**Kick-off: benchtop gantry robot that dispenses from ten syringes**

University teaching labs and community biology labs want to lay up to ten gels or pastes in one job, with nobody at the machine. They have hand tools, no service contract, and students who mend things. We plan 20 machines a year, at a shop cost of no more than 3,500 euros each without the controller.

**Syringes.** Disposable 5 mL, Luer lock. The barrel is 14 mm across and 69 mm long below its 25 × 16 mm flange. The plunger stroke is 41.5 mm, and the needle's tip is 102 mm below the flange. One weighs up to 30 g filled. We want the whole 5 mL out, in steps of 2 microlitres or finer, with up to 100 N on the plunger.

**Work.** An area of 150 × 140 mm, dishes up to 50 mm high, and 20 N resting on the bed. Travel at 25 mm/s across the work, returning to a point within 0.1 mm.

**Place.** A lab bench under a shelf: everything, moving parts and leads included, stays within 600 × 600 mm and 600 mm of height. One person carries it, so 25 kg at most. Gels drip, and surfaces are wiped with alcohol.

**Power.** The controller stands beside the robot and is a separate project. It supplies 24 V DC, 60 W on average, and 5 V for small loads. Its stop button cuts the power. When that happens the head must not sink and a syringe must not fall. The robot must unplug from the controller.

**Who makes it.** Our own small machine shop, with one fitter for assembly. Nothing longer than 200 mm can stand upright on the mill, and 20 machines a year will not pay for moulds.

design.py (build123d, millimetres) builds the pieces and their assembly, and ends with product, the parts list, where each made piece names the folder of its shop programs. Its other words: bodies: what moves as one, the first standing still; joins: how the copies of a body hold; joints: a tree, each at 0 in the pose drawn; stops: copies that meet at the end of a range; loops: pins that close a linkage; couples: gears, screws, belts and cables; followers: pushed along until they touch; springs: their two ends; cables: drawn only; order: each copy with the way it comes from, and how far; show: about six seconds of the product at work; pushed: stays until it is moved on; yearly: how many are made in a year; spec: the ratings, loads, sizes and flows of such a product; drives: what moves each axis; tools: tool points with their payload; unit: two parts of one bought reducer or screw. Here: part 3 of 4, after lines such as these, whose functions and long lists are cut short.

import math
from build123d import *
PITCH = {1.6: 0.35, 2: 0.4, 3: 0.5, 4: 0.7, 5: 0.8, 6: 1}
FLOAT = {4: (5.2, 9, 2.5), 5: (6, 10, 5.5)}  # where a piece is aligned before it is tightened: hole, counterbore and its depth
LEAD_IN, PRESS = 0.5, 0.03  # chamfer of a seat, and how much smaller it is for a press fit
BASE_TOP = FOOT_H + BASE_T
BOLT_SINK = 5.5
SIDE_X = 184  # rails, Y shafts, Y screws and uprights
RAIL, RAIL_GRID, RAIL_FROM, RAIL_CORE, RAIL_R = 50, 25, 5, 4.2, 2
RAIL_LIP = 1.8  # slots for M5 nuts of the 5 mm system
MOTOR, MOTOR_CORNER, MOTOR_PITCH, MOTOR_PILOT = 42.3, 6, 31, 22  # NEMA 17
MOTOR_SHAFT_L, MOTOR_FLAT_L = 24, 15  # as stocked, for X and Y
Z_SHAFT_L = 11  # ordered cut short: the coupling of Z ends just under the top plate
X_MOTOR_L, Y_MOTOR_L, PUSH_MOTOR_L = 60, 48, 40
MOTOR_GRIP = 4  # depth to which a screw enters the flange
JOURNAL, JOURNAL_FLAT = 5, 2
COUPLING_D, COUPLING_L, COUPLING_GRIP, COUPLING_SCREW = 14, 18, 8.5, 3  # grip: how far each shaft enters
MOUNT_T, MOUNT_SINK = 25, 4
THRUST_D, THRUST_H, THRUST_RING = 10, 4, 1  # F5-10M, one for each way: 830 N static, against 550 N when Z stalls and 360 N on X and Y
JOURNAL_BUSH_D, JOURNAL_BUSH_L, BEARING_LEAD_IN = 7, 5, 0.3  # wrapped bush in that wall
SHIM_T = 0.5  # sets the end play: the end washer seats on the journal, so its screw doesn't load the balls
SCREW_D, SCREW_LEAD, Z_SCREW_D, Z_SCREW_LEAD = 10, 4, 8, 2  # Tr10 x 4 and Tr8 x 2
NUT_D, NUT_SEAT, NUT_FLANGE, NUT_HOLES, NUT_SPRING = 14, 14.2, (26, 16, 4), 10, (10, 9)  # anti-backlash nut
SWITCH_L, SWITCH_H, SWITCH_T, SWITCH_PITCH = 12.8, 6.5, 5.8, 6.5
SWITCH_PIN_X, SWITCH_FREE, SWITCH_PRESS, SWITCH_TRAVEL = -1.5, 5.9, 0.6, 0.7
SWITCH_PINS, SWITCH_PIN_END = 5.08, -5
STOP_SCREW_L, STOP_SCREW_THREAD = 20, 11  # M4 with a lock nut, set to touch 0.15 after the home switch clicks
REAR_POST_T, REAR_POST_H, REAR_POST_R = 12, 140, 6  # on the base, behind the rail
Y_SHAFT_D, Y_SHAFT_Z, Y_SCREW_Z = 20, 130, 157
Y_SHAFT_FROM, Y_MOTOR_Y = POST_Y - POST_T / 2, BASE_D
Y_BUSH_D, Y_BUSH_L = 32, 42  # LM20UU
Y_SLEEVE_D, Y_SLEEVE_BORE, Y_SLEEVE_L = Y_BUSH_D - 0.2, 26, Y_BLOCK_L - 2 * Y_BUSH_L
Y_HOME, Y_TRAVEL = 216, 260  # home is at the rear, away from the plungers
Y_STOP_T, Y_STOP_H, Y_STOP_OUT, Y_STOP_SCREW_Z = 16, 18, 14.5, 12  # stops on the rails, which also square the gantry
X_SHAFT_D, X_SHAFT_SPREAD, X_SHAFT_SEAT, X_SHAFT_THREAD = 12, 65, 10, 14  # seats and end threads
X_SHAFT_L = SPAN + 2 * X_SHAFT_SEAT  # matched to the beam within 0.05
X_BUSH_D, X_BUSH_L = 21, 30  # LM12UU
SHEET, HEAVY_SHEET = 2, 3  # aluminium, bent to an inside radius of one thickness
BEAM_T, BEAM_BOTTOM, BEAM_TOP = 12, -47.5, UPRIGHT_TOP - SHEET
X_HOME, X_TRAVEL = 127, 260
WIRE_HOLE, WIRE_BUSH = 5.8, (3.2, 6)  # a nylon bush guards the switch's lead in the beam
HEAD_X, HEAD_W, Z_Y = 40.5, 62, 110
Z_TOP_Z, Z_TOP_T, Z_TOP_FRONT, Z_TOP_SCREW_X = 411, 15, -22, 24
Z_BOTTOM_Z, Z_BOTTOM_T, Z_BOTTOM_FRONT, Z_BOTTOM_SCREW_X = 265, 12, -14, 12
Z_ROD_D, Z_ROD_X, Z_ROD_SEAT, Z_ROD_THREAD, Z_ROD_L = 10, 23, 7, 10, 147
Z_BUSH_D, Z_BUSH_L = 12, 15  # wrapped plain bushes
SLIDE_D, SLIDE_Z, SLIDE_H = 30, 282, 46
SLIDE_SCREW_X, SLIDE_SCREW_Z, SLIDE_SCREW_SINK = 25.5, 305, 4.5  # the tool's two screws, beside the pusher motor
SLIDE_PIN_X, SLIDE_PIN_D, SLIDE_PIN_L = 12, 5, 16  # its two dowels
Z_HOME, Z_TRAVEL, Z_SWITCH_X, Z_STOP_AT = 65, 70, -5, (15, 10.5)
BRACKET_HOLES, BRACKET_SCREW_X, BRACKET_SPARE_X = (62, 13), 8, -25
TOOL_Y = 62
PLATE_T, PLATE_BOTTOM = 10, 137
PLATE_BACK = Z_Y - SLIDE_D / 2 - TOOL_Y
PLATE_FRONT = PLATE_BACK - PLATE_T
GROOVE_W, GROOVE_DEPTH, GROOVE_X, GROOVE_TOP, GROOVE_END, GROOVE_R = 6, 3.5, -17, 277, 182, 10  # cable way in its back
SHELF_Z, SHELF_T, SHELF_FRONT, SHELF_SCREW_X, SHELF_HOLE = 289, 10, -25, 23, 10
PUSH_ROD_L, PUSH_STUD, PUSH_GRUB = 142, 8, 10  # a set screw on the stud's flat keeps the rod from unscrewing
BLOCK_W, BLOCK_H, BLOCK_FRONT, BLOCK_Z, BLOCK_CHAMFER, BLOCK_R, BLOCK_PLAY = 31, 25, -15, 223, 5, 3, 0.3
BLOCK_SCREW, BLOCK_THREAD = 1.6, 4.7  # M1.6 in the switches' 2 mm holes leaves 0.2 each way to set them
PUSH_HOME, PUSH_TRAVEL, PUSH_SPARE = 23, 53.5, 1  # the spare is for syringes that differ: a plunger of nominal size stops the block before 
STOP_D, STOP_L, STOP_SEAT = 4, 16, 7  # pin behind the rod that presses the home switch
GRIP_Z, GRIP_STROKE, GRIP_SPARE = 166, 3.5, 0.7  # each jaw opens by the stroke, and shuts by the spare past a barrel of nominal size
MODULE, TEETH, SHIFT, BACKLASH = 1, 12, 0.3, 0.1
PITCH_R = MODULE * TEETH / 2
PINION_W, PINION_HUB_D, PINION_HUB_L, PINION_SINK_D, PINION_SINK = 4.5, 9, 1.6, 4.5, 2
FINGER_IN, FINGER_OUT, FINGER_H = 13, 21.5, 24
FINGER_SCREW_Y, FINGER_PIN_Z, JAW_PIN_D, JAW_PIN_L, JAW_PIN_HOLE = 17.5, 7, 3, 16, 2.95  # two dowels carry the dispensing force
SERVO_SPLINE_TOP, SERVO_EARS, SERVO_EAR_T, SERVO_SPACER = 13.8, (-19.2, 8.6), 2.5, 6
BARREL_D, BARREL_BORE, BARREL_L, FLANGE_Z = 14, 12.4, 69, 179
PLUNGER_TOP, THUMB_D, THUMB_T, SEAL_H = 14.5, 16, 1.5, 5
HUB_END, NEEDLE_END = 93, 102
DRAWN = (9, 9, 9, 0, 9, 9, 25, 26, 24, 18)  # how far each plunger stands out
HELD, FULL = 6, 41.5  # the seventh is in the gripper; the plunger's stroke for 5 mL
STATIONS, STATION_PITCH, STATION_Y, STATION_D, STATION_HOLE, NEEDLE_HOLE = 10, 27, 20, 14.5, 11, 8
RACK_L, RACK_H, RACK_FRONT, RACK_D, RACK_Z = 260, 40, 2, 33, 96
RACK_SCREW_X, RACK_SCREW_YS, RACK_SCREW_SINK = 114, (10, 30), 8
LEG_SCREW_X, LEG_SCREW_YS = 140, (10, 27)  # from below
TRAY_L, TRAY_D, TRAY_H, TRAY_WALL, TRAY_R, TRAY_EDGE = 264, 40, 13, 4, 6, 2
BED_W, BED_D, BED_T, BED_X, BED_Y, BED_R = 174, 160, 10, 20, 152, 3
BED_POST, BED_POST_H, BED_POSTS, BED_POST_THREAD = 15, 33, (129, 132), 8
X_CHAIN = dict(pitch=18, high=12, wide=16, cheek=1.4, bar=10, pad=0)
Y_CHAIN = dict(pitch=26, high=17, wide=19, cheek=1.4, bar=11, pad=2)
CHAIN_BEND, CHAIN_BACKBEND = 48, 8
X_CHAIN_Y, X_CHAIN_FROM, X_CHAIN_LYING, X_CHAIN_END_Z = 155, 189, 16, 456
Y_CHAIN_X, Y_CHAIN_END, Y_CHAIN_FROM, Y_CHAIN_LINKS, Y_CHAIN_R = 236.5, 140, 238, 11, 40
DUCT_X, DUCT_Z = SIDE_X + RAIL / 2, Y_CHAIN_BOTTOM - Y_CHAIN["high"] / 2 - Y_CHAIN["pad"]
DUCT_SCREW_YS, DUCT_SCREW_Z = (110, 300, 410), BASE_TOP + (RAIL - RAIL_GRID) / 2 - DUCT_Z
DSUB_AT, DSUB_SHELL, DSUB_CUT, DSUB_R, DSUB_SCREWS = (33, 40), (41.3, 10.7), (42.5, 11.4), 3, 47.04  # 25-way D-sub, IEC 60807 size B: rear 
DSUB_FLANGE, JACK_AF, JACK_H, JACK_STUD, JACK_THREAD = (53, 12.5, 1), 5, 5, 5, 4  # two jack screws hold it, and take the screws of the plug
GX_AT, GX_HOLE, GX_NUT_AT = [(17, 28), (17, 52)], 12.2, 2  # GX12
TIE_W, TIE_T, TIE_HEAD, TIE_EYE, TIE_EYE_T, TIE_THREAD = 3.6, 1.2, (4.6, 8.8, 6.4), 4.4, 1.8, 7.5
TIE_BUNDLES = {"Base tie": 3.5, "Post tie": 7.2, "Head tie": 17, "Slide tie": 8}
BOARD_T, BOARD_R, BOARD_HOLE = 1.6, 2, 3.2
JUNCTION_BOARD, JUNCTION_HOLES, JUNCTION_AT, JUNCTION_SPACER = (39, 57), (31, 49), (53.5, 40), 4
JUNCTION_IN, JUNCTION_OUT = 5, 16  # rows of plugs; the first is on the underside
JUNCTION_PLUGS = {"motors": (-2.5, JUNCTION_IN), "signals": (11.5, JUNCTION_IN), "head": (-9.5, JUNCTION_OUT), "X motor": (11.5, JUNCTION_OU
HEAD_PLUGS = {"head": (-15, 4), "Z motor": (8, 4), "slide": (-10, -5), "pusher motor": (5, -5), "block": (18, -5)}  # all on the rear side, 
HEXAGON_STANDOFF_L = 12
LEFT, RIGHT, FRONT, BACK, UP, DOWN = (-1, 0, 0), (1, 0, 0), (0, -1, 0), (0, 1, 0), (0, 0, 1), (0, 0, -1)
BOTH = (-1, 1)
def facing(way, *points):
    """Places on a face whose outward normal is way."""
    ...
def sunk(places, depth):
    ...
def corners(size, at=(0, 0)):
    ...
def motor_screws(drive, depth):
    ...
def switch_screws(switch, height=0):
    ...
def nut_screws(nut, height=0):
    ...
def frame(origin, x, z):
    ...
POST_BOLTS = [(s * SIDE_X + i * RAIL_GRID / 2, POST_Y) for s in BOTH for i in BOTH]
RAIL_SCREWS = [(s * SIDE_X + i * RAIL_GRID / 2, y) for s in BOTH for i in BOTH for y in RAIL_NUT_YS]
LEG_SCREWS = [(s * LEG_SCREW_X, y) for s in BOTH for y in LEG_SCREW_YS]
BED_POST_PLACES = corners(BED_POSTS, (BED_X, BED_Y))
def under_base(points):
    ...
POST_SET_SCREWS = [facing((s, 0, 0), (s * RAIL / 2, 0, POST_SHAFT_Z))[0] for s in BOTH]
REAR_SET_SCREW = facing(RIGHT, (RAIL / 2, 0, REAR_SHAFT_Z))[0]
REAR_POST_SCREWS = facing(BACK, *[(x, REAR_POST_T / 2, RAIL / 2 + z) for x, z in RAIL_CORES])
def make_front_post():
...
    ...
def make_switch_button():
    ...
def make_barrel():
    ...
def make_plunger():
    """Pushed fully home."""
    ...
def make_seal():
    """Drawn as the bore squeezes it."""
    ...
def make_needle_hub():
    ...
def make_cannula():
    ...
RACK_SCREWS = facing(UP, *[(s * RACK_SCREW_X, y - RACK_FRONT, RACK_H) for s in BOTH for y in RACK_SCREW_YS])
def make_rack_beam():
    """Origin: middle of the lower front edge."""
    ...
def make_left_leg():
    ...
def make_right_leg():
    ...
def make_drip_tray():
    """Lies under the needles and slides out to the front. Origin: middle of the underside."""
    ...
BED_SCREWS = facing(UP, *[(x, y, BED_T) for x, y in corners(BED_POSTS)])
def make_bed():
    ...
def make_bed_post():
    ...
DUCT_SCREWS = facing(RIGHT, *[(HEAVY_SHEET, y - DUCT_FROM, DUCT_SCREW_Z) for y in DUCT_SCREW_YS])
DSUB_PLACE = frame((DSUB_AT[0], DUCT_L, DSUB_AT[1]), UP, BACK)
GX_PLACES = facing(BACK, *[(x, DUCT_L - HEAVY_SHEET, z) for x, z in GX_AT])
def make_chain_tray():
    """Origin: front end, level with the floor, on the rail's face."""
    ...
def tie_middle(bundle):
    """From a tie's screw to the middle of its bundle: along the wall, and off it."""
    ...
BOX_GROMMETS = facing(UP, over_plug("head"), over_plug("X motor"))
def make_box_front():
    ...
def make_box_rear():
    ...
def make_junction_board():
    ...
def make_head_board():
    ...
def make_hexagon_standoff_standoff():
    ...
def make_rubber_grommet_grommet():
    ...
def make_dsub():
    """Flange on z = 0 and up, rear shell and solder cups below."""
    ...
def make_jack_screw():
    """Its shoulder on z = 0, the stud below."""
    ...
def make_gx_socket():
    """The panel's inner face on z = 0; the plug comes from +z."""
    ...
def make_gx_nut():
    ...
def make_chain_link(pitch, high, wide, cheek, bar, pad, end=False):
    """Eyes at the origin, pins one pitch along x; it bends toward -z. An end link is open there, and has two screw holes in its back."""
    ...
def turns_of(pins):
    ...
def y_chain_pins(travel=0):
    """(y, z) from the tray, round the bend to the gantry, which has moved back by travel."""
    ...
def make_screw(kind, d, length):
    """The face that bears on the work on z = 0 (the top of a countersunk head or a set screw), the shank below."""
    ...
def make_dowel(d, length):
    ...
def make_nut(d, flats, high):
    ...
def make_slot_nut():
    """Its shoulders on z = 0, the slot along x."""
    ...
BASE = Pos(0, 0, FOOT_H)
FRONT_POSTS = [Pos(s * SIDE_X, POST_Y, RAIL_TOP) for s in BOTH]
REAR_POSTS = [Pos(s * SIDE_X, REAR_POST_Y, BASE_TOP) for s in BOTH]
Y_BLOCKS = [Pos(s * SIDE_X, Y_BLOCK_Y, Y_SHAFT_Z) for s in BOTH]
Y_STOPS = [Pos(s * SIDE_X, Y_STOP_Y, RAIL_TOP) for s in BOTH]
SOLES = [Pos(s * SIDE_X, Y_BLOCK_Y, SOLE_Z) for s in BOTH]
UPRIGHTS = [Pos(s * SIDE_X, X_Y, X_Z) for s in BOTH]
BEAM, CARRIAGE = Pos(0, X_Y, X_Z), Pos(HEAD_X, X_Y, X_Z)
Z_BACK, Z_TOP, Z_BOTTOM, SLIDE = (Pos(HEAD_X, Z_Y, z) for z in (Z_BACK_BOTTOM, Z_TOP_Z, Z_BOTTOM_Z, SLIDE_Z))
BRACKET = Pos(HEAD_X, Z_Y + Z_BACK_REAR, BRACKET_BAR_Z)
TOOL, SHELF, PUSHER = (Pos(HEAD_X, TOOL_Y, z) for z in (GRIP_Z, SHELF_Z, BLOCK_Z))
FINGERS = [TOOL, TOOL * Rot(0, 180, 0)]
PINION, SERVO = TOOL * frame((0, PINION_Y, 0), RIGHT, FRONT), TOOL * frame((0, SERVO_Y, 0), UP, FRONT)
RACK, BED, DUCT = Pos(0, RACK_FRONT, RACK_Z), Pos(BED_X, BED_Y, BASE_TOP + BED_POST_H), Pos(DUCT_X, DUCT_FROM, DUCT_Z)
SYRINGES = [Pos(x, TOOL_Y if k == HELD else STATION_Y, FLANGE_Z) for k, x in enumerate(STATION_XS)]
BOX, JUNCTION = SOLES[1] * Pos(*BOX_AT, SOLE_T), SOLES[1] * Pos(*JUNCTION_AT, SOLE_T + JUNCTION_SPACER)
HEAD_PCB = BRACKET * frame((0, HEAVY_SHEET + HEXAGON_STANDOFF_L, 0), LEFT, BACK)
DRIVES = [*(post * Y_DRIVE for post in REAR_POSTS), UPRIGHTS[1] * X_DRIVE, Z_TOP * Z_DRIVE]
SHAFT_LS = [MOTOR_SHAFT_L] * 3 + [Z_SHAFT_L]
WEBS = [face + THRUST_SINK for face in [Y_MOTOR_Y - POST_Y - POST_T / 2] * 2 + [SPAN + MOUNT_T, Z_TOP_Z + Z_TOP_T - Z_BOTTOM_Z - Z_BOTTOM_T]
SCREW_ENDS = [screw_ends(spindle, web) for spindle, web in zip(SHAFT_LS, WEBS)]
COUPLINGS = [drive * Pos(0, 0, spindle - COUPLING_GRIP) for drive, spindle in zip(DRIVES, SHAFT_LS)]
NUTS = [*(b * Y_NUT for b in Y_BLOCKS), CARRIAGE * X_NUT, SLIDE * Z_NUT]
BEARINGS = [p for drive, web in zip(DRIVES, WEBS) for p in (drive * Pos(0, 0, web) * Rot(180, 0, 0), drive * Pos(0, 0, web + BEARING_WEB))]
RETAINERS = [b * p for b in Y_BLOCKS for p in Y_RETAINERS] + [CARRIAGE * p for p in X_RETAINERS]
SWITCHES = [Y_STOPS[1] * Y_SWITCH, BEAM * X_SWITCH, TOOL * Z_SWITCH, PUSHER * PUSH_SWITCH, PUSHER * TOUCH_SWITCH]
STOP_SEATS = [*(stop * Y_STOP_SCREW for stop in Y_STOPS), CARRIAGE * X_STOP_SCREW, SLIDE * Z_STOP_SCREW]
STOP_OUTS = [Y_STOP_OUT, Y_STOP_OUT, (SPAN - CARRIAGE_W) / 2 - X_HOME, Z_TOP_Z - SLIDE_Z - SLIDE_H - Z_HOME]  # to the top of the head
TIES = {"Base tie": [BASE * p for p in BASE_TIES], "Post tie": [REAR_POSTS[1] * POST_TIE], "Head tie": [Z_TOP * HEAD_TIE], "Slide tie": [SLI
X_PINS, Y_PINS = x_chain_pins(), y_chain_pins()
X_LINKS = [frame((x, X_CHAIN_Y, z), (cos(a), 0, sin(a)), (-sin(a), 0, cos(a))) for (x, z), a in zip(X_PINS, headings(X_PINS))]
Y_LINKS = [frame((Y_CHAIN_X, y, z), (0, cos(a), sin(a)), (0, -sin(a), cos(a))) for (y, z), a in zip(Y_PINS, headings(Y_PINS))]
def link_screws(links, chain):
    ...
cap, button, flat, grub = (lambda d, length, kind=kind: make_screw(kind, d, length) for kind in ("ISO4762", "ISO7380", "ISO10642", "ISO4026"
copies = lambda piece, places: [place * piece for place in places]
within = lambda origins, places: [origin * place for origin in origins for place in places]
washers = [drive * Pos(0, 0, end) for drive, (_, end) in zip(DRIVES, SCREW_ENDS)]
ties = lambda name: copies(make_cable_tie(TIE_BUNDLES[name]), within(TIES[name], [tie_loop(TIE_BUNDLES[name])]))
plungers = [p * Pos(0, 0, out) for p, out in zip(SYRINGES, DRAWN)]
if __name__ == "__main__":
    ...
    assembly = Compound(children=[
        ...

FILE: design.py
        *copies(make_slot_nut(), [frame((x, y, BASE_TOP + RAIL_LIP), BACK, DOWN) for x, y in RAIL_SCREWS] + [frame((DUCT_X - RAIL_LIP, y, DUCT_Z + DUCT_SCREW_Z), BACK, RIGHT) for y in DUCT_SCREW_YS] + [frame(p.position - (0, 0, Y_STOP_H + RAIL_LIP), BACK, UP) for p in within(Y_STOPS, Y_STOP_BOLTS)]),  # Slot nut
        *copies(cap(5, 10), within([BASE], sunk(under_base(RAIL_SCREWS), BOLT_SINK))),  # Rail screw
        *copies(cap(5, 65), within([BASE], sunk(under_base(POST_BOLTS), BOLT_SINK))),  # Post bolt
        *copies(make_front_post(), FRONT_POSTS),  # Front post
        *copies(make_rear_post(), REAR_POSTS),  # Rear post
        *copies(cap(5, 20), within(REAR_POSTS, sunk(REAR_POST_SCREWS, FLOAT[5][2]))),  # Rear post screw
        *copies(make_y_shaft(), facing(BACK, *[(s * SIDE_X, Y_SHAFT_FROM, Y_SHAFT_Z) for s in BOTH])),  # Y shaft
        *copies(grub(5, 12), sunk([post * p for post, p in zip(FRONT_POSTS, POST_SET_SCREWS[::-1])] + within(REAR_POSTS, [REAR_SET_SCREW]), (RAIL - Y_SHAFT_D) / 2 - 12)),  # Shaft set screw
        *copies(make_y_stop(), Y_STOPS),  # Y stop
        *copies(cap(5, 25), within(Y_STOPS, Y_STOP_BOLTS)),  # Y stop bolt
        *copies(cap(4, STOP_SCREW_L), [p * Pos(0, 0, out - 4) for p, out in zip(STOP_SEATS, STOP_OUTS)]),  # Stop screw
        *copies(make_nut(4, 7, 3.2), STOP_SEATS),  # Stop nut

        *copies(make_motor(Y_MOTOR_L), DRIVES[:2]),  # Y motor
        *copies(make_motor_shaft(MOTOR_SHAFT_L, MOTOR_FLAT_L), DRIVES[:2]),  # Y motor shaft
        DRIVES[2] * Rot(0, 0, 180) * make_motor(X_MOTOR_L),  # Long motor-1
        DRIVES[2] * make_motor_shaft(MOTOR_SHAFT_L, MOTOR_FLAT_L),  # Long motor shaft-1
        DRIVES[3] * make_motor(X_MOTOR_L),  # Z motor-1
        DRIVES[3] * make_motor_shaft(Z_SHAFT_L, COUPLING_GRIP),  # Z motor shaft-1
        *copies(cap(3, 12), [p for drive in DRIVES[:2] for p in motor_screws(drive, REAR_POST_T - MOUNT_SINK)]),  # Y motor screw
        *copies(cap(3, 25), motor_screws(DRIVES[2], MOUNT_T - MOUNT_SINK)),  # Motor screw
        *copies(cap(3, 14), motor_screws(DRIVES[3], Z_TOP_T - MOUNT_SINK)),  # Z motor screw
        *copies(make_coupling(), COUPLINGS),  # Coupling
        *copies(grub(3, 4), within(COUPLINGS, sunk(COUPLING_SCREWS, COUPLING_D / 2 - JOURNAL_FLAT - 4))),  # Coupling screw
        *copies(make_lead_screw(SCREW_D, SHAFT_LS[0], WEBS[0]), DRIVES[:2]),  # Y lead screw
        DRIVES[2] * make_lead_screw(SCREW_D, SHAFT_LS[2], WEBS[2]),  # X lead screw-1
        DRIVES[3] * make_lead_screw(Z_SCREW_D, SHAFT_LS[3], WEBS[3]),  # Z lead screw-1
        *copies(make_lead_nut(SCREW_D), NUTS[:2]),  # Y nut
        NUTS[2] * make_lead_nut(SCREW_D),  # X nut-1
        NUTS[3] * make_lead_nut(Z_SCREW_D),  # Z nut-1
        *copies(cap(3, 10), [p for nut in NUTS for p in nut_screws(nut, NUT_FLANGE[2])]),  # Nut screw
        *copies(make_ring(JOURNAL + 0.04, JOURNAL_BUSH_D, JOURNAL_BUSH_L), [drive * Pos(0, 0, web + BEARING_LEAD_IN) for drive, web in zip(DRIVES, WEBS)]),  # Journal bush
        *copies(make_thrust_housing_ring(), BEARINGS),  # Thrust housing ring
        *copies(make_thrust_shaft_ring(), BEARINGS),  # Thrust shaft ring
        *copies(make_ring(JOURNAL + 0.05, THRUST_D, SHIM_T), sunk(washers, SHIM_T)),  # Bearing shim
        *copies(make_ring(3.2, 9, 0.8), washers),  # Journal washer
        *copies(button(3, 6), sunk(washers, -0.8)),  # Journal screw

        *copies(make_y_block(), Y_BLOCKS),  # Y block
        *copies(make_ball_bush(Y_SHAFT_D, Y_BUSH_D, Y_BUSH_L, 30.5, 1.6), within(Y_BLOCKS, [facing((0, s, 0), (0, s * Y_SLEEVE_L / 2, 0))[0] for s in BOTH])),  # Y ball bush
        *copies(make_bush_sleeve(), within(Y_BLOCKS, facing(BACK, (0, -Y_SLEEVE_L / 2, 0)))),  # Bush sleeve
        *copies(make_ring(3.2, 9, 0.8), RETAINERS),  # Bush washer
        *copies(button(3, 6), sunk(RETAINERS, -0.8)),  # Bush screw
        SOLES[0] * make_left_sole(),  # Left sole plate-1
        SOLES[1] * make_right_sole(),  # Right sole plate-1
        *copies(flat(4, 16), within(SOLES[1:], SOLE_TOP_SCREWS)),  # Sole screw
        *copies(button(4, 12), within(SOLES[:1], sunk(SOLE_TOP_SCREWS, FLOAT[4][2]))),  # Left sole screw
        *copies(flat(5, 16), within(SOLES, SOLE_UNDER_SCREWS)),  # Upright screw
        UPRIGHTS[0] * make_left_upright(),  # Left upright-1
        UPRIGHTS[1] * make_right_upright(),  # Right upright-1
        *copies(make_x_shaft(), within([BEAM], facing(RIGHT, *[(-X_SHAFT_L / 2, 0, z) for z in X_SHAFT_ZS]))),  # X shaft
        *copies(cap(5, 20), [upright * p for upright, s in zip(UPRIGHTS, BOTH) for p in sunk(upright_screws(s)[:2], END_SINK)]),  # X shaft screw
        BEAM * make_beam(),  # Beam-1
        BEAM * X_WIRE * Pos(0, 0, -BEAM_T) * make_ring(*WIRE_BUSH, BEAM_T),  # Wire bush-1
        *copies(cap(5, 30), [upright * p for upright, s in zip(UPRIGHTS, BOTH) for p in sunk(upright_screws(s)[2:], END_SINK)]),  # Beam screw
        BEAM * make_cover(),  # Cover-1
        *copies(button(3, 8), within([BEAM], COVER_SCREWS)),  # Cover screw

        CARRIAGE * make_carriage(),  # Carriage-1
        *copies(make_ball_bush(X_SHAFT_D, X_BUSH_D, X_BUSH_L, 23, 1.3), within([CARRIAGE], [facing((s, 0, 0), (0, 0, z))[0] for z in X_SHAFT_ZS for s in BOTH])),  # X ball bush
        Z_BACK * make_z_back_plate(),  # Z back plate-1
        *copies(flat(5, 20), within([Z_BACK], Z_NECK_SCREWS)),  # Neck screw
        Z_BOTTOM * make_z_bottom_plate(),  # Z bottom plate-1
        *copies(cap(4, 16), within([Z_BACK], Z_BOTTOM_SCREWS)),  # Z bottom screw
        Z_TOP * make_z_top_plate(),  # Z top plate-1
        *copies(cap(4, 25), within([Z_TOP], Z_TOP_SCREWS)),  # Z top screw
        *copies(make_z_rod(), [Z_BOTTOM * Pos(s * Z_ROD_X, 0, Z_BOTTOM_T - Z_ROD_SEAT) for s in BOTH]),  # Z rod
        *copies(button(4, 12), within([Z_BOTTOM], Z_ROD_SCREWS)),  # Z rod screw
        BRACKET * make_head_bracket(),  # Head bracket-1
        *copies(button(3, 8), within([BRACKET], BRACKET_SCREWS)),  # Bracket screw

        SLIDE * make_z_slide(),  # Z slide-1
        *copies(make_ring(Z_ROD_D + 0.04, Z_BUSH_D, Z_BUSH_L), [SLIDE * Pos(s * Z_ROD_X, 0, z) for z in (LEAD_IN, SLIDE_H - Z_BUSH_L - LEAD_IN) for s in BOTH]),  # Z bush
        TOOL * make_tool_plate(),  # Tool plate-1
        *copies(cap(4, 12), within([TOOL], sunk(PLATE_SCREWS, SLIDE_SCREW_SINK))),  # Tool plate screw
        *copies(make_dowel(SLIDE_PIN_D, SLIDE_PIN_L), within([TOOL], sunk(PLATE_PINS, PLATE_T))),  # Tool plate pin
        TOOL * sunk(STOP_PIN, STOP_SEAT)[0] * make_dowel(STOP_D, STOP_L),  # Stop pin-1
        SHELF * make_shelf(),  # Shelf-1
        *copies(flat(4, 20), within([TOOL], SHELF_SCREWS)),  # Shelf screw
        SHELF * PUSH_DRIVE * make_motor(PUSH_MOTOR_L, Z_SCREW_D),  # Pusher motor-1
        *copies(cap(3, 10), motor_screws(SHELF * PUSH_DRIVE, SHELF_T - MOUNT_SINK)),  # Pusher motor screw
        PUSHER * Pos(0, 0, BLOCK_H) * make_pusher_rod(),  # Pusher rod-1
        PUSHER * make_pusher_block(),  # Pusher block-1
        PUSHER * sunk(ROD_SET_SCREW, BLOCK_W / 2 - JOURNAL_FLAT - PUSH_GRUB)[0] * grub(3, PUSH_GRUB),  # Rod set screw-1

        SERVO * make_servo(),  # Servo-1
        SERVO * Rot(0, 0, -90) * make_servo_output(),  # Servo output-1
        *copies(make_ring(2.2, 4, SERVO_SPACER), within([TOOL], SERVO_POSTS)),  # Servo spacer
        *copies(cap(2, 12), within([TOOL], sunk(SERVO_POSTS, -SERVO_SPACER - SERVO_EAR_T))),  # Servo screw
        PINION * make_pinion(),  # Pinion-1
        PINION * Pos(0, 0, -PINION_SINK) * cap(2, 5),  # Pinion screw-1
        *copies(make_finger(), FINGERS),  # Finger
        *copies(make_jaw(), [Pos(0, 0, JAW_Z) * finger for finger in FINGERS]),  # Jaw
        *copies(button(3, 16), within(FINGERS, FINGER_SCREW)),  # Jaw screw
        *copies(make_dowel(JAW_PIN_D, JAW_PIN_L), within(FINGERS, sunk(FINGER_PINS, JAW_PIN_L))),  # Jaw pin
        *copies(make_jaw_spring(), within(FINGERS, SPRING_SEAT)),  # Jaw spring
        TOOL * frame((0, PLATE_FRONT, 0), RIGHT, FRONT) * make_gripper_cover(),  # Gripper cover-1
        *copies(button(3, 8), within([TOOL], sunk(GRIP_COVER_PLACES, -SHEET))),  # Gripper cover screw

        *copies(make_switch(), SWITCHES),  # Switch
        *copies(make_switch_terminals(), SWITCHES),  # Switch terminals
        *copies(make_switch_button(), SWITCHES),  # Switch button
        *copies(cap(2, 10), [p for switch in SWITCHES[:3] for p in switch_screws(switch, SWITCH_T)]),  # Switch screw
        *copies(cap(BLOCK_SCREW, 10), [p for switch in SWITCHES[3:] for p in switch_screws(switch, SWITCH_T)]),  # Block screw

        Pos(-LEG_SCREW_X, RACK_FRONT, BASE_TOP) * make_left_leg(),  # Left rack leg-1

        Pos(LEG_SCREW_X, RACK_FRONT, BASE_TOP) * make_right_leg(),  # Right rack leg-1
        *copies(cap(4, 20), within([BASE], under_base(LEG_SCREWS))),  # Leg screw
        RACK * make_rack_beam(),  # Rack beam-1
        *copies(cap(3, 40), within([RACK], sunk(RACK_SCREWS, RACK_SCREW_SINK))),  # Rack screw
        Pos(0, RACK_FRONT + TRAY_D / 2, BASE_TOP) * make_drip_tray(),  # Drip tray-1
        *copies(make_bed_post(), [Pos(x, y, BASE_TOP) for x, y in BED_POST_PLACES]),  # Bed post
        BED * make_bed(),  # Bed-1
        *copies(cap(3, 12), within([BASE], sunk(under_base(BED_POST_PLACES), MOUNT_SINK)) + within([BED], sunk(BED_SCREWS, MOUNT_SINK))),  # Bed screw
        *copies(make_barrel(), SYRINGES),  # Barrel
        *copies(make_plunger(), plungers),  # Plunger
        *copies(make_seal(), plungers),  # Plunger seal
        *copies(make_needle_hub(), SYRINGES),  # Needle hub
        *copies(make_cannula(), SYRINGES),  # Needle

        DUCT * make_chain_tray(),  # Chain tray-1
        *copies(button(5, 10), within([DUCT], DUCT_SCREWS)),  # Tray screw
        DUCT * DSUB_PLACE * make_dsub(),  # Gantry socket-1
        *copies(make_jack_screw(), [DUCT * DSUB_PLACE * Pos(s * DSUB_SCREWS / 2, 0, DSUB_FLANGE[2]) for s in BOTH]),  # Socket screw
        *copies(make_gx_socket(), within([DUCT], GX_PLACES)),  # Motor socket
        *copies(make_gx_nut(), within([DUCT], sunk(GX_PLACES, GX_NUT_AT - HEAVY_SHEET))),  # Motor socket nut
        *copies(make_ring(3.2, 6, JUNCTION_SPACER), within(SOLES[1:], JUNCTION_POSTS)),  # Board spacer
        JUNCTION * make_junction_board(),  # Junction board-1
        *copies(button(3, 10), within(SOLES[1:], sunk(JUNCTION_POSTS, -JUNCTION_SPACER - BOARD_T))),  # Junction board screw
        BOX * make_box_front(),  # Junction box front-1
        BOX * make_box_rear(),  # Junction box rear-1
        *copies(make_rubber_grommet_grommet(), within([BOX], BOX_GROMMETS)),  # Grommet
        *copies(make_screw("TAPPING", 2.9, 13), within(SOLES[1:], BOX_SCREW_PLACES)),  # Box screw
        *copies(make_hexagon_standoff_standoff(), within([BRACKET], sunk(BRACKET_POSTS, HEAVY_SHEET + HEXAGON_STANDOFF_L))),  # Standoff
        HEAD_PCB * make_head_board(),  # Head board-1
        *copies(button(3, 6), within([BRACKET], BRACKET_POSTS) + [HEAD_PCB * Pos(x, y, BOARD_T) for x, y in corners(BRACKET_HOLES)]),  # Head board screw
        *copies(make_chain_link(**X_CHAIN), X_LINKS[1:-1]),  # X chain link
        *copies(make_chain_link(**X_CHAIN, end=True), [X_LINKS[0], X_LINKS[-1]]),  # X chain end
        *copies(button(3, 5), link_screws(X_LINKS, X_CHAIN)),  # X chain screw
        *copies(make_chain_link(**Y_CHAIN), Y_LINKS[1:-1]),  # Y chain link
        *copies(make_chain_link(**Y_CHAIN, end=True), [Y_LINKS[0], Y_LINKS[-1]]),  # Y chain end
        *copies(button(3, 8), link_screws(Y_LINKS, Y_CHAIN)),  # Y chain screw
        *ties("Base tie"),  # Base tie
        *ties("Post tie"),  # Post tie
        *ties("Head tie"),  # Head tie
        *ties("Slide tie"),  # Slide tie
        *copies(button(4, 8), sunk([p for places in TIES.values() for p in places], -TIE_EYE_T)),  # Tie screw
    ])


# ---------------------------------------------------------------- product

def named(piece, *numbers):
    return [f"{piece}-{n}" for n in numbers]


def run(piece, first, last):
    return named(piece, *range(first, last + 1))


def one(*pieces):
    return [f"{piece}-1" for piece in pieces]


def made(name, material, finish):
    return {name: {"folder": name.lower().replace(" ", "_"), "material": material, "finish": finish}}


def unit(name, material, finish, grams, **more):
    return {"bought": name, "material": material, "finish": finish, "grams": grams, **more}


def thread(d, start, end, male=False, pitch=None):
    return {"male": male, "d": d, "pitch": pitch or PITCH[d], "from": start, "to": end}


def point(place, *at):
    return list((place * Pos(*at or (0, 0, 0))).position)


def way(place, *along):
    return list(Vector(point(place, *along)) - place.position)


def put(copies, toward=UP, travel=30, **more):
    return {"put": copies, "from": list(toward), "travel": travel, **more}


def first(*copies):
    return {"put": list(copies)}


def group(name, steps, toward, travel):
    return [{"group": name, "steps": steps}, put([f"@{name}"], toward, travel)]


def bearing(n):
    return [f"Thrust housing ring-{n}", f"Thrust shaft ring-{n}"]


def screw_end(n, toward, travel):
    """The outer thrust bearing of a lead screw, and what keeps it on."""
    return [put(copies, toward, travel) for copies in (bearing(2 * n), [f"Bearing shim-{n}"], [f"Journal washer-{n}"], [f"Journal screw-{n}"])]


def switch(n, toward, travel=20):
    return [put([f"Switch-{n}", f"Switch terminals-{n}", f"Switch button-{n}"], toward, travel), put(screws_of(n), toward, 12)]


def screws_of(n):
    return named("Switch screw", 2 * n - 1, 2 * n) if n <= 3 else named("Block screw", 2 * n - 7, 2 * n - 6)


def stop_screw(n, toward):
    return group(f"stop screw {n}", [first(f"Stop screw-{n}"), put([f"Stop nut-{n}"], [-v for v in toward], 16)], toward, 15)


def syringe(*numbers):
    return [f"{part}-{n}" for n in numbers for part in ("Barrel", "Plunger", "Plunger seal")]


def needle(*numbers):
    return [f"{part}-{n}" for n in numbers for part in ("Needle hub", "Needle")]


def y_stop(n):
    """Its nuts are started on their bolts, and slid into the rail from behind."""
    return group(f"Y stop {n}", [first(f"Y stop-{n}"), put(named("Y stop bolt", 2 * n - 1, 2 * n), UP, 30), put(named("Slot nut", 2 * n + 10, 2 * n + 11), DOWN, 10), *stop_screw(n, FRONT)], BACK, 70)


def y_side(n, inward):
    """One Y guide with its screw, rear post and motor: built aside, lowered, and pushed forward into the front post."""
    return [{"group": f"Y side {n}", "steps": [
        first(f"Y block-{n}"), put([f"Bush sleeve-{n}"], BACK, 70), put([f"Y ball bush-{2 * n - 1}"], FRONT, 50), put([f"Y ball bush-{2 * n}"], BACK, 50),
        put([f"Bush washer-{2 * n - 1}"], FRONT, 10), put([f"Bush screw-{2 * n - 1}"], FRONT, 10), put([f"Bush washer-{2 * n}"], BACK, 10), put([f"Bush screw-{2 * n}"], BACK, 10),
        put([f"Y lead screw-{n}", f"Y nut-{n}"], BACK, 180), put(named("Nut screw", 2 * n - 1, 2 * n), BACK, 15), put([f"Y shaft-{n}"], BACK, 180),
        put(bearing(2 * n - 1), FRONT, 20), put([f"Coupling-{n}"], BACK, 15), put([f"Coupling screw-{2 * n}"], UP, 10),
        *group(f"rear post {n}", [first(f"Rear post-{n}"), put([f"Y motor-{n}", f"Y motor shaft-{n}"], BACK, 30), put(run("Y motor screw", 4 * n - 3, 4 * n), FRONT, 15)], BACK, 30),
        put([f"Shaft set screw-{n + 2}"], RIGHT, 20), put([f"Coupling screw-{2 * n - 1}"], UP, 10)]},
        {"put": [f"@Y side {n}"], "path": [[0, 20, 0], [0, 0, 150]]}, *screw_end(n, FRONT, 15), put([f"Shaft set screw-{n}"], inward, 20)]


def chain_bodies(axis, count, fixed):
    """The body of each link: the first ones lie still, the last is screwed to what moves."""
    ends = {"X": ("gantry", "carriage"), "Y": ("frame", "gantry")}[axis]
    return [ends[0] if k < fixed else ends[1] if k == count - 1 else f"{axis} link {k}" for k in range(count)]


X_BODIES, Y_BODIES = chain_bodies("X", len(X_LINKS), X_CHAIN_LYING), chain_bodies("Y", len(Y_LINKS), 1)


def chain_hinges(links, pins, bodies, axis, chain):
    """The first loose link can bend back only as far as what the chain lies on."""
    back = lambda k: CHAIN_BACKBEND if "link" in bodies[k - 1] else math.degrees(chain["pad"] / chain["pitch"])
    return [{"name": body, "type": "hinge", "on": bodies[k - 1], "moves": body, "at": point(links[k]), "axis": list(axis), "range": [-back(k) - turn, CHAIN_BEND - turn], "limp": True}
            for k, (body, turn) in enumerate(zip(bodies[1:], turns_of(pins)), 1) if "link" in body]


def travel(y, seconds, **others):
    turns = zip(Y_BODIES[1:-1], turns_of(y_chain_pins(y)), turns_of(Y_PINS))
    return {"move": {"y": y, **others, **{body: now - drawn for k, (body, now, drawn) in enumerate(turns) if k not in (0, 5)}}, "seconds": seconds, "steady": True}


def cable(d, *runs):
    """Each run is a body and its stops. A stop is a point, or a point and the heading there; otherwise the cable heads as its neighbours lie."""
    stops = [(body, *(stop if len(stop) == 2 else (stop, None))) for body, *points in runs for stop in points]
    toward = lambda a, b: (Vector(*stops[b][1]) - Vector(*stops[a][1])).normalized()
    return {"d": d, "finish": "black rubber", "through": [[body, list(at), list(Vector(*heading or toward(k - 1, k) + toward(k, k + 1)).normalized())] for k, (body, at, heading) in enumerate(stops)]}


def in_chain(links, bodies, chain, across=0):
    """A run for each link, through its middle."""
    return [(body, (point(link, chain["pitch"] / 2, across, 0), way(link, 1, 0, 0))) for link, body in zip(links, bodies)]


def socket(motor, length):
    return point(motor, 0, -MOTOR / 2 - 0.6, 4.5 - length), way(motor, 0, 1, 0)


def terminal(n, pin=1):
    return point(SWITCHES[n - 1], pin * SWITCH_PINS, SWITCH_PIN_END, SWITCH_T / 2)


def junction(plug, above=0):
    x, y = JUNCTION_PLUGS[plug]
    return point(JUNCTION, x, y, above + BOARD_T * (y != JUNCTION_IN))


def head_plug(plug, out=0):
    return point(HEAD_PCB, *HEAD_PLUGS[plug], BOARD_T + out)


def slide(name, on, moves, at, axis, span, **more):
    return {"name": name, "type": "slide", "on": on, "moves": moves, "at": at, "axis": list(axis), "range": list(span), **more}


ALU, SHEET_ALU, ACETAL = "aluminium 6061-T6", "aluminium 5052-H32", "acetal (POM)"
Y_MOTOR, LONG_MOTOR = "NEMA stepper motor 17, 42 x 48, D shaft 5 x 24, 0.55 N m, 2 A", "NEMA stepper motor 17, 42 x 60, D shaft 5 x 24, 0.65 N m, 2 A"
Z_MOTOR = "NEMA stepper motor 17, 42 x 60, D shaft 5, cut to 11 and flatted by the supplier, 0.65 N m, 2 A"
PUSH_MOTOR = "non-captive linear stepper motor NEMA 17, 42 x 40, Tr8 x 2, 1.5 A"
SERVO_NAME, SWITCH_NAME = "hobby servo micro 13 g, metal gears, 0.18 N m", "subminiature microswitch 12.8 x 6.5 x 5.8, 3 A 125 V"
BEARING_NAME, SYRINGE_NAME, NEEDLE_NAME = "thrust ball bearing F5-10M 5 x 10 x 4, grooved, 830 N static", "syringe 5 mL, Luer lock", "blunt dispensing needle 21 G, Luer lock"
GX_NAME = "GX aviation connector, 12 mm panel socket, 4 pins, 125 V, 5 A"
MOTOR_THREADS = [thread(3, [x, y, 0], [x, y, -MOTOR_GRIP - 0.5]) for x, y in corners((MOTOR_PITCH, MOTOR_PITCH))]
SCREWS = {"ISO4762 M6x20": ["Foot screw"], "ISO4762 M5x10": ["Rail screw"], "ISO4762 M5x65": ["Post bolt"], "ISO4762 M5x20": ["X shaft screw", "Rear post screw"], "ISO4762 M5x25": ["Y stop bolt"], "ISO4762 M5x30": ["Beam screw"],
          "ISO4762 M4x12": ["Tool plate screw"], "ISO4762 M4x16": ["Z bottom screw"], "ISO4762 M4x20": ["Leg screw", "Stop screw"], "ISO4762 M4x25": ["Z top screw"], "ISO4762 M3x25": ["Motor screw"], "ISO4762 M3x14": ["Z motor screw"],
          "ISO4762 M3x10": ["Nut screw", "Pusher motor screw"], "ISO4762 M3x12": ["Bed screw", "Y motor screw"], "ISO4762 M3x40": ["Rack screw"],
          "ISO4762 M2x12": ["Servo screw"], "ISO4762 M2x10": ["Switch screw"], "ISO4762 M2x5": ["Pinion screw"], "ISO4762 M1.6x10": ["Block screw"], "ISO7380 M3x5": ["X chain screw"],
          "ISO7380 M3x6": ["Journal screw", "Bush screw", "Head board screw"], "ISO7380 M3x8": ["Cover screw", "Bracket screw", "Gripper cover screw", "Y chain screw"],
          "ISO7380 M3x10": ["Junction board screw"], "ISO7380 M3x16": ["Jaw screw"], "ISO7380 M4x8": ["Tie screw"], "ISO7380 M4x12": ["Z rod screw", "Left sole screw"], "ISO7380 M5x10": ["Tray screw"],
          "ISO10642 M4x16": ["Sole screw"], "ISO10642 M4x20": ["Shelf screw"], "ISO10642 M5x16": ["Upright screw"], "ISO10642 M5x20": ["Neck screw"],
          "ISO4026 M5x12": ["Shaft set screw"], "ISO4026 M3x4": ["Coupling screw"], "ISO4026 M3x10": ["Rod set screw"], "ISO4032 M4": ["Stop nut"],
          "TAPPING 2.9x13": ["Box screw"], "ISO2338 4x16": ["Stop pin"], "ISO2338 5x16": ["Tool plate pin"], "ISO2338 3x16": ["Jaw pin"]}
PIECES = {
    **{name: entry for names, material, finish in [
        (["Base plate", "Front post", "Rear post", "Y block", "Y stop", "Left sole plate", "Right sole plate", "Left upright", "Right upright", "Beam", "Carriage",
          "Z back plate", "Z top plate", "Z bottom plate", "Z slide", "Tool plate", "Shelf"], ALU, "aluminium"),
        (["Rail", "Bed post"], "aluminium 6063-T6", "aluminium"), (["Cover", "Gripper cover"], SHEET_ALU, "aluminium"), (["Jaw spring"], "spring steel", "steel"),
        (["Y shaft", "X shaft", "Z rod"], "hardened shaft steel", "ground steel"), (["Coupling"], "aluminium 7075-T6", "#9a9440 anodised"), (["Pinion"], "brass C360", "brass"),
        (["Rack beam", "Left rack leg", "Right rack leg", "Drip tray", "Pusher block", "Finger"], ACETAL, "#1c1d22 plastic"), (["Bed", "Jaw", "Bush sleeve"], ACETAL, "#e4eaee plastic"),
        (["Head bracket"], SHEET_ALU, "#55555a paint"), (["Chain tray"], SHEET_ALU, "black paint"), (["Junction box front", "Junction box rear"], "PA12", "#8d909c plastic"),
        (["Junction board", "Head board"], "FR4", "green")] for piece in names for name, entry in made(piece, material, finish).items()},
    **{piece: {"bought": size} for size, pieces in SCREWS.items() for piece in pieces},
    "Foot": unit("rubber machine foot 33 x 30, washer moulded in, screw hole M6", "rubber", "black rubber", 28),
    "Rail cap": unit("end cap for profile 50 x 50, ribbed pegs", "PA6", "#24252c plastic", 8),
    "Slot nut": unit("T-slot nut for profile, slot 5, M5", "mild steel", "zinc steel", 2.2, threads=[thread(5, [0, 0, 0.8], [0, 0, -3.7])]),
    "Y motor": unit(Y_MOTOR, "laminated steel", "black paint", 366, threads=MOTOR_THREADS),
    "Y motor shaft": unit(Y_MOTOR, "stainless steel 303", "ground steel", 4.6),
    "Long motor": unit(LONG_MOTOR, "laminated steel", "black paint", 470, threads=MOTOR_THREADS),
    "Long motor shaft": unit(LONG_MOTOR, "stainless steel 303", "ground steel", 4.6),
    "Z motor": unit(Z_MOTOR, "laminated steel", "black paint", 470, threads=MOTOR_THREADS),
    "Z motor shaft": unit(Z_MOTOR, "stainless steel 303", "ground steel", 2.7),
    "Pusher motor": unit(PUSH_MOTOR, "laminated steel", "black paint", 280, threads=MOTOR_THREADS),
    "Pusher rod": unit(PUSH_MOTOR, "stainless steel 303", "blackened steel", 45, threads=[thread(5, [0, 0, 0], [0, 0, -PUSH_STUD], male=True)]),
    **{f"{axis} {part}": unit(f"lead screw {size} with anti-backlash nut, ends machined, {end - start:.0f} long", material, finish, grams, **more)
       for axis, size, (start, end), weight in zip("YXZ", ("Tr10 x 4", "Tr10 x 4", "Tr8 x 2"), SCREW_ENDS[1:], (200, 170, 42))
       for part, material, finish, grams, more in (("lead screw", "steel C45", "blackened steel", weight, {"threads": [thread(3, [0, 0, end], [0, 0, end - 7])]}),
                                                   ("nut", "brass", "brass", 22, {}))},
    "Thrust housing ring": unit(BEARING_NAME, "bearing steel", "ground steel", 0.8),
    "Thrust shaft ring": unit(BEARING_NAME, "bearing steel", "ground steel", 0.4),
    "Journal bush": unit("wrapped composite bush 5 x 7 x 5", "mild steel strip with sintered bronze and PTFE lining", "tin-plated steel", 0.7),
    "Bearing shim": unit("shim ring 5 x 10 x 0.5, steel, DIN 988; its thickness is chosen for no end play", "spring steel", "steel", 0.23),
    "Y ball bush": unit("linear ball bush 20 x 32 x 42, standard, 882 N", "bearing steel", "ground steel", 87),
    "X ball bush": unit("linear ball bush 12 x 21 x 30, standard, 410 N", "bearing steel", "ground steel", 32),
    "Z bush": unit("wrapped composite bush 10 x 12 x 15", "mild steel strip with sintered bronze and PTFE lining", "tin-plated steel", 3.9),
    **{name: unit("large or penny washer ISO7093 M3, 9 x 0.8, zinc steel", "mild steel", "zinc steel", 0.35) for name in ("Bush washer", "Journal washer")},
    "Servo": unit(SERVO_NAME, "pa6, glass-filled", "black plastic", 12.7),
    "Servo output": unit(SERVO_NAME, "brass", "brass", 0.7, threads=[thread(2, [0, 0, SERVO_SPLINE_TOP], [0, 0, SERVO_SPLINE_TOP - 4.2])]),
    "Servo spacer": unit("round spacer M2 x 6, bore 2.2, outside 4, nylon", "PA6", "white plastic", 0.05),
    "Board spacer": unit("round spacer M3 x 4, bore 3.2, outside 6, nylon", "PA6", "white plastic", 0.1),
    "Wire bush": unit("round spacer M3 x 12, bore 3.2, outside 6, nylon", "PA6", "white plastic", 0.3),
    "Standoff": unit("hexagon standoff M3 x 12, female-female, 5.5 across flats, brass", "brass", "nickel", 2, threads=[thread(3, [0, 0, 0], [0, 0, HEXAGON_STANDOFF_L])]),
    "Grommet": unit("rubber grommet for a 12 mm hole, 12 x 8, 2 mm panel", "rubber", "black rubber", 0.95, flexible=True),
    **{name: unit(f"nylon cable tie with an M4 eye, strap 3.6, shut on a bundle of {bundle}", "pa66", "black plastic", 0.8) for name, bundle in TIE_BUNDLES.items()},
    "Switch": unit(SWITCH_NAME, "pbt", "black plastic", 0.45),
    "Switch terminals": unit(SWITCH_NAME, "brass", "silver-plated", 0.07),
    "Switch button": unit(SWITCH_NAME, "pbt", "red plastic", 0.01),
    "Barrel": unit(SYRINGE_NAME, "PP", "#dfe7ee plastic", 2.7),
    "Plunger": unit(SYRINGE_NAME, "PP", "#eef3f7 plastic", 1.9),
    "Plunger seal": unit(SYRINGE_NAME, "rubber", "black rubber", 0.6),
    "Needle hub": unit(NEEDLE_NAME, "PP", "black plastic", 0.4),
    "Needle": unit(NEEDLE_NAME, "stainless steel 304", "steel", 0.03),
    "Gantry socket": unit("D-sub panel socket, 25 pins, solder cups: power inlet 24 V, 5 A", "steel", "nickel", 11),
    "Socket screw": unit("D-sub jack screw M3, hexagon 5 x 5, stud 5", "brass", "nickel", 1,
                         threads=[thread(3, [0, 0, 0], [0, 0, -JACK_STUD], male=True), thread(3, [0, 0, JACK_H], [0, 0, JACK_H - JACK_THREAD])]),
    "Motor socket": unit(GX_NAME, "zinc alloy, nickel plated", "nickel", 6.2, threads=[thread(12, [0, 0, 0], [0, 0, 9.5], True, 1)]),
    "Motor socket nut": unit(GX_NAME, "brass, nickel plated", "nickel", 1, threads=[thread(12, [0, 0, GX_NUT_AT], [0, 0, GX_NUT_AT + 2], False, 1)]),
    **{f"X chain {part}": unit("cable chain 9 x 10, pitch 18", "PA6-GF30", "#26262c plastic", 1.9) for part in ("link", "end")},
    **{f"Y chain {part}": unit("cable chain 14 x 13, pitch 26", "PA6-GF30", "#1c1d22 plastic", 3.8) for part in ("link", "end")},
}

GRIPPED = HELD + 1
RACKED = [n for n in range(1, STATIONS + 1) if n != GRIPPED]
ROTORS = ["Y left screw", "Y right screw", "X screw", "Z screw"]
SPINDLES = [*named("Y lead screw", 1, 2), *one("X lead screw", "Z lead screw")]
NUT_COPIES = [*named("Y nut", 1, 2), *one("X nut", "Z nut")]
MOTOR_SHAFTS = [*named("Y motor shaft", 1, 2), *one("Long motor shaft", "Z motor shaft")]
BEARING_WALLS = [*named("Front post", 1, 2), *one("Left upright", "Z bottom plate")]
BUTTONS = [("Y home", "frame", "Y block-2"), ("X home", "gantry", "Carriage-1"), ("Z home", "slide", "Z bottom plate-1"), ("pusher home", "pusher", "Stop pin-1"), ("touch", "pusher", f"Plunger-{GRIPPED}")]
switch_parts = lambda *ns: [c for n in ns for c in (f"Switch-{n}", f"Switch terminals-{n}", *screws_of(n))]

BODIES = {
    "frame": one("Base plate"),
    "gantry": [*run("Y block", 1, 2), *run("Y ball bush", 1, 4), *run("Bush sleeve", 1, 2), *run("Bush washer", 1, 4), *run("Bush screw", 1, 4), *run("Y nut", 1, 2),
               *run("Nut screw", 1, 4), *one("Left sole plate", "Right sole plate", "Left upright", "Right upright", "Beam", "Wire bush", "Cover", "Long motor", "Junction board", "Junction box front", "Junction box rear", "X chain end"),
               *run("Sole screw", 1, 4), *run("Left sole screw", 1, 4), *run("Upright screw", 1, 4), *run("X shaft", 1, 2), *run("X shaft screw", 1, 4), *run("Beam screw", 1, 4), *run("Cover screw", 1, 4), *run("Motor screw", 1, 4),
               "Journal bush-3", *run("Thrust housing ring", 5, 6), *switch_parts(2), *run("Board spacer", 1, 4), *run("Junction board screw", 1, 4), *run("Box screw", 1, 4), *run("Grommet", 1, 2),
               *run("X chain link", 1, X_CHAIN_LYING - 1), *run("X chain screw", 1, 2), "Y chain end-2", *run("Y chain screw", 3, 4)],
    "carriage": [*one("Carriage", "X nut", "Z back plate", "Z bottom plate", "Z top plate", "Head bracket", "Head board", "Head tie"), *run("X ball bush", 1, 4), *run("Bush washer", 5, 8), *run("Bush screw", 5, 8),
                 *run("Nut screw", 5, 6), *run("Neck screw", 1, 4), *run("Z bottom screw", 1, 2), *run("Z top screw", 1, 2), *run("Z rod", 1, 2), *run("Z rod screw", 1, 2), "Z motor-1", *run("Z motor screw", 1, 4),
                 "Journal bush-4", *run("Thrust housing ring", 7, 8), *run("Bracket screw", 1, 2), *run("Standoff", 1, 4), *run("Head board screw", 1, 8), "X chain end-2", *run("X chain screw", 3, 4),
                 "Stop screw-3", "Stop nut-3", "Tie screw-5"],
    "slide": [*one("Z slide", "Z nut", "Slide tie", "Tool plate", "Stop pin", "Shelf", "Pusher motor", "Servo", "Gripper cover"), *run("Z bush", 1, 4), *run("Nut screw", 7, 8), *run("Tool plate screw", 1, 2),
              *run("Shelf screw", 1, 2), *run("Pusher motor screw", 1, 4), *run("Servo spacer", 1, 2), *run("Servo screw", 1, 2), *run("Gripper cover screw", 1, 4), *switch_parts(3),
              *run("Tool plate pin", 1, 2), *run("Jaw spring", 1, 2), "Stop screw-4", "Stop nut-4", "Tie screw-6"],
    "pusher": [*one("Pusher rod", "Pusher block", "Rod set screw"), *switch_parts(4, 5)],
    "pinion": one("Servo output", "Pinion", "Pinion screw"),
    "right jaw": [*one("Finger", "Jaw", "Jaw screw"), *run("Jaw pin", 1, 2)],
    "left jaw": ["Finger-2", "Jaw-2", "Jaw screw-2", *run("Jaw pin", 3, 4)],
    "syringe": [f"Barrel-{GRIPPED}", *needle(GRIPPED)],
    "plunger": syringe(GRIPPED)[1:],
    **{rotor: [SPINDLES[k], MOTOR_SHAFTS[k], *[f"{part}-{k + 1}" for part in ("Coupling", "Bearing shim", "Journal washer", "Journal screw")], *named("Coupling screw", 2 * k + 1, 2 * k + 2),
               *run("Thrust shaft ring", 2 * k + 1, 2 * k + 2)] for k, rotor in enumerate(ROTORS)},
    **{f"{name} button": [f"Switch button-{n}"] for n, (name, *_) in enumerate(BUTTONS, 1)},
    **{body: [f"{body[0]} chain link-{k}"] for bodies in (X_BODIES, Y_BODIES) for k, body in enumerate(bodies) if "link" in body},
}

GRIP_RATIO = math.radians(PITCH_R)
GRIP_OPEN, JAWS = GRIP_STROKE / GRIP_RATIO, ("right jaw", "left jaw")
LIFT, BACK_OFF, PRINT_Z = 64, 18, BASE_TOP + BED_POST_H + BED_T + 0.5 - (FLANGE_Z - NEEDLE_END)
TOUCH = FLANGE_Z + PLUNGER_TOP + DRAWN[HELD] - BLOCK_Z
JOINTS = [
    slide("y", "frame", "gantry", point(Y_BLOCKS[1]), BACK, (Y_HOME - Y_TRAVEL, Y_HOME), after={"z": LIFT}),
    slide("x", "gantry", "carriage", point(CARRIAGE), RIGHT, (X_HOME - X_TRAVEL - HEAD_X, X_HOME - HEAD_X)),
    slide("z", "carriage", "slide", point(SLIDE), UP, (Z_HOME - Z_TRAVEL, Z_HOME)),
    slide("push", "slide", "pusher", point(PUSHER), UP, (PUSH_HOME - PUSH_TRAVEL + PUSH_SPARE, PUSH_HOME)),
    {"name": "grip", "type": "hinge", "on": "slide", "moves": "pinion", "at": point(PINION), "axis": list(BACK), "range": [0, GRIP_OPEN]},
    slide("right jaw", "slide", "right jaw", point(TOOL, FINGER_IN, PLATE_FRONT, 0), RIGHT, (0, GRIP_STROKE)),
    slide("left jaw", "slide", "left jaw", point(TOOL, -FINGER_IN, PLATE_FRONT, 0), LEFT, (0, GRIP_STROKE)),
    # The syringe hangs by its flange on the jaws, which the springs shut on its barrel; with the jaws open it stays in the rack as the head backs away
    slide("syringe", "slide", "syringe", point(SYRINGES[HELD]), FRONT, (0, BACK_OFF), comes_out=True, after={"grip": GRIP_OPEN}, holds_by=["Jaw-1", f"Barrel-{GRIPPED}"]),
    slide("plunger", "syringe", "plunger", point(SYRINGES[HELD]), UP, (-DRAWN[HELD], FULL - DRAWN[HELD]), after={"push": PUSH_HOME}, holds_by=[f"Plunger seal-{GRIPPED}", f"Barrel-{GRIPPED}"]),
    *[{"name": rotor, "type": "hinge", "on": on, "moves": rotor, "at": point(drive), "axis": way(drive, 0, 0, 1)} for rotor, on, drive in zip(ROTORS, ("frame", "frame", "gantry", "carriage"), DRIVES)],
    *[slide(name, on, f"{name} button", point(place, SWITCH_PIN_X, SWITCH_FREE, SWITCH_T / 2), way(place, 0, -1, 0), (0, SWITCH_TRAVEL)) for (name, on, _), place in zip(BUTTONS, SWITCHES)],
    *chain_hinges(X_LINKS, X_PINS, X_BODIES, BACK, X_CHAIN), *chain_hinges(Y_LINKS, Y_PINS, Y_BODIES, LEFT, Y_CHAIN),
]

ORDER = [
    # All that is screwed from below goes on first, while the plate stands on edge. Each slot nut is started on its screw, and the rail slides over it
    first("Base plate-1"), put(run("Rail screw", 1, 8), DOWN, 20), put(run("Slot nut", 1, 8), UP, 10), put(run("Rail", 1, 2), FRONT, 460), put(run("Rail cap", 1, 2), FRONT, 15),
    *[step for n in (1, 2) for step in group(f"front post {n}", [first(f"Front post-{n}"), put([f"Journal bush-{n}"], BACK, 15)], UP, 20)], put(run("Post bolt", 1, 4), DOWN, 75),
    put(run("Bed post", 1, 4), UP, 20), put(run("Bed screw", 1, 4), DOWN, 20), put(one("Left rack leg", "Right rack leg"), UP, 20), put(run("Leg screw", 1, 4), DOWN, 25),
    put(run("Foot", 1, 4), DOWN), put(run("Foot screw", 1, 4), DOWN, 45),
    # From here on it stands on its feet
    *y_stop(1), *y_stop(2), *switch(1, UP),
    *group("tray", [first("Chain tray-1"), put(one("Gantry socket"), BACK, 15), put(run("Socket screw", 1, 2), BACK, 12),
                    put(run("Motor socket", 1, 2), FRONT, 15), put(run("Motor socket nut", 1, 2), BACK, 15), put(run("Tray screw", 1, 3), RIGHT, 12), put(run("Slot nut", 9, 11), LEFT, 10)], BACK, 400),
    put(["Y chain end-1"], UP, 20), put(run("Y chain screw", 1, 2), UP, 25), put(one("Bed"), UP, 20), put(run("Bed screw", 5, 8), UP, 20),
    *y_side(1, RIGHT), *y_side(2, LEFT), put(run("Rear post screw", 5, 8), BACK, 25),
    *group("bridge", [
        first("Carriage-1"), put(named("X ball bush", 1, 3), LEFT, 35), put(named("X ball bush", 2, 4), RIGHT, 35),
        put(named("Bush washer", 5, 7), LEFT, 10), put(named("Bush screw", 5, 7), LEFT, 10), put(named("Bush washer", 6, 8), RIGHT, 10), put(named("Bush screw", 6, 8), RIGHT, 10),
        *stop_screw(3, RIGHT), put(one("X lead screw", "X nut"), LEFT, 200), put(run("Nut screw", 5, 6), LEFT, 15), put(run("X shaft", 1, 2), RIGHT, 260),
        put(bearing(5), LEFT, 20), put(["Coupling-3"], RIGHT, 15), put(["Coupling screw-6"], BACK, 10),
        *group("left side", [first("Left upright-1"), put(["Journal bush-3"], RIGHT, 15), put(one("Left sole plate"), DOWN, 10), put(run("Upright screw", 1, 2), DOWN, 20)], LEFT, 25),
        put(run("X shaft screw", 1, 2), LEFT), *screw_end(3, LEFT, 25),
        *group("right side", [first("Right upright-1"), put(one("Right sole plate"), DOWN, 10), put(run("Upright screw", 3, 4), DOWN, 20),
                              put(run("Board spacer", 1, 4), UP, 10), put(one("Junction board"), UP, 10), put(run("Junction board screw", 1, 4), UP, 15),
                              put(["Y chain end-2"], DOWN, 20), put(run("Y chain screw", 3, 4), DOWN, 25)], RIGHT, 25),
        put(run("X shaft screw", 3, 4), RIGHT), put(one("Beam"), BACK, 25), put(one("Wire bush"), BACK, 15), put(run("Beam screw", 1, 2), LEFT, 40), put(run("Beam screw", 3, 4), RIGHT, 40)], UP, 40),
    # The gantry aligns the left guide: its sole is tightened with the gantry run to the front, its rear post with the gantry run to the rear
    put(run("Sole screw", 1, 4), UP, 130), put(run("Left sole screw", 1, 4), UP, 130), put(run("Rear post screw", 1, 4), BACK, 25),
    put(["Long motor-1", "Long motor shaft-1"], RIGHT, 30), put(run("Motor screw", 1, 4), LEFT), put(["Coupling screw-5"], BACK, 35), *switch(2, FRONT, 55), put(one("Cover"), UP, 70), put(run("Cover screw", 1, 4), UP, 12),
    put(one("Junction box front"), FRONT, 65), put(run("Grommet", 1, 2), BACK, 20), put(one("Junction box rear"), BACK, 35), put(run("Box screw", 1, 4), DOWN, 20),
    *group("Z unit", [
        first("Z bottom plate-1"), put(["Journal bush-4"], UP, 15), put(bearing(7), UP, 10), put(run("Z rod", 1, 2), UP, 12), put(run("Z rod screw", 1, 2), DOWN, 15),
        *group("Z slide", [first("Z slide-1"), put(run("Z bush", 1, 2), DOWN, 20), put(run("Z bush", 3, 4), UP, 20), put(one("Z lead screw", "Z nut"), UP, 70), put(run("Nut screw", 7, 8), UP, 15),
                           *stop_screw(4, UP)], UP, 155),
        *screw_end(4, DOWN, 12),
        put(one("Z back plate"), BACK, 15), put(run("Z bottom screw", 1, 2), BACK, 20), put(["Coupling-4"], UP, 15), put(["Coupling screw-8"], FRONT, 10),
        *group("Z top", [first("Z top plate-1"), put(one("Z motor", "Z motor shaft"), UP, 15), put(run("Z motor screw", 1, 4), DOWN, 20)], UP, 25),
        put(run("Z top screw", 1, 2)), put(["Coupling screw-7"], FRONT, 25),
        *group("bracket", [first("Head bracket-1"), put(run("Standoff", 1, 4), BACK, 10), put(run("Head board screw", 1, 4), FRONT, 10),
                           put(["X chain end-2"], DOWN, 15), put(run("X chain screw", 3, 4), DOWN, 20)], BACK, 15), put(run("Bracket screw", 1, 2), BACK, 12),
        # The Z motor's lead is plugged in through the bracket's window before the board covers it
        put(one("Head board"), BACK, 10), put(run("Head board screw", 5, 8), BACK, 10)], FRONT, 60),
    put(run("Neck screw", 1, 4), FRONT, 25),
    # The tool is built whole, and goes on and off with two screws
    *group("tool", [
        first("Tool plate-1"), put(one("Stop pin"), FRONT, 10), put(run("Tool plate pin", 1, 2), BACK, 12),
        put(run("Servo spacer", 1, 2), BACK, 10), put(one("Servo", "Servo output"), BACK, 15), put(run("Servo screw", 1, 2), BACK, 15), put(one("Pinion"), FRONT, 12), put(one("Pinion screw"), FRONT, 10),
        *[step for n, side in ((1, RIGHT), (2, LEFT)) for step in group(f"finger {n}", [first(f"Finger-{n}"), put([f"Jaw spring-{n}"], side, 12)], FRONT, 10)],
        put(one("Gripper cover"), FRONT, 20), put(run("Gripper cover screw", 1, 4), FRONT, 12),
        *[step for n, side in ((1, RIGHT), (2, LEFT)) for step in (put([f"Jaw-{n}"], FRONT, 15), put(run("Jaw pin", 2 * n - 1, 2 * n), side, 20), put([f"Jaw screw-{n}"], side, 20))], *switch(3, BACK),
        *group("shelf", [first("Shelf-1"), put(one("Pusher motor", "Pusher rod"), UP, 65), put(run("Pusher motor screw", 1, 4), DOWN, 15)], FRONT, 15), put(run("Shelf screw", 1, 2), BACK, 25),
        *group("pusher block", [first("Pusher block-1"), switch(4, UP)[0], switch(5, DOWN)[0], put(screws_of(4), BACK, 20), put(screws_of(5), RIGHT, 25)], DOWN, 12), put(one("Rod set screw"), LEFT, 20)], FRONT, 40),
    put(run("Tool plate screw", 1, 2), FRONT, 20),
    {"group": "held syringe", "steps": [first(*syringe(GRIPPED)), put(needle(GRIPPED), DOWN, 12)]},
    put(["@held syringe"], FRONT, 40, aside={copy: [s * math.pi * MODULE, 0, 0] for jaw, s in zip(JAWS, (1, -1)) for copy in BODIES[jaw]}),  # the jaws, opened by one tooth
    put(["X chain end-1"], UP, 15), put(run("X chain screw", 1, 2), UP, 20),
    *[{"put": [link], "in_place": "opened"} for link in run("X chain link", 1, len(X_LINKS) - 2) + run("Y chain link", 1, Y_CHAIN_LINKS)],
    put(run("Base tie", 1, 3), UP, 10), put(run("Tie screw", 1, 3), UP, 12), put(one("Post tie"), RIGHT, 10), put(["Tie screw-4"], RIGHT, 12), put(one("Head tie", "Slide tie"), LEFT, 10), put(run("Tie screw", 5, 6), LEFT, 12),
    put(one("Rack beam"), FRONT, 40), put(run("Rack screw", 1, 4), UP, 50), put(one("Drip tray"), FRONT, 45),
    *[step for n in RACKED for step in group(f"syringe {n}", [first(*syringe(n)), put(needle(n), DOWN, 12)], UP, 62)],
]

GX_PINS = [point(DUCT * p, 0, 0, -10) for p in GX_PLACES]
Y_EXIT, X_EXIT = Y_CHAIN_END + Y_CHAIN["pitch"], HEAD_X + X_CHAIN["pitch"] / 2
GROOVE_Y = TOOL_Y + PLATE_BACK - GROOVE_DEPTH / 2


def tied(name, k=0, across=0, off=0, along=0, toward=1):
    """A stop in a tie's loop, so far from its middle."""
    place, (u, v) = TIES[name][k], tie_middle(TIE_BUNDLES[name])
    return point(place, u + across, toward * along, v + off), way(place, 0, toward, 0)


WRAPS = {"pusher": ((-3, 141, 436), (-0.45, 0, -1)), "slide": ((2.5, 140, 431), (-0.2, -0.05, -1))}  # where the leads from the head board enter their spiral wraps
KNOT = tied("Slide tie", along=5)  # where the leads of the slide's wrap part
BRANCH = (-22, 73, 290)  # where the block's lead leaves the pusher's wrap
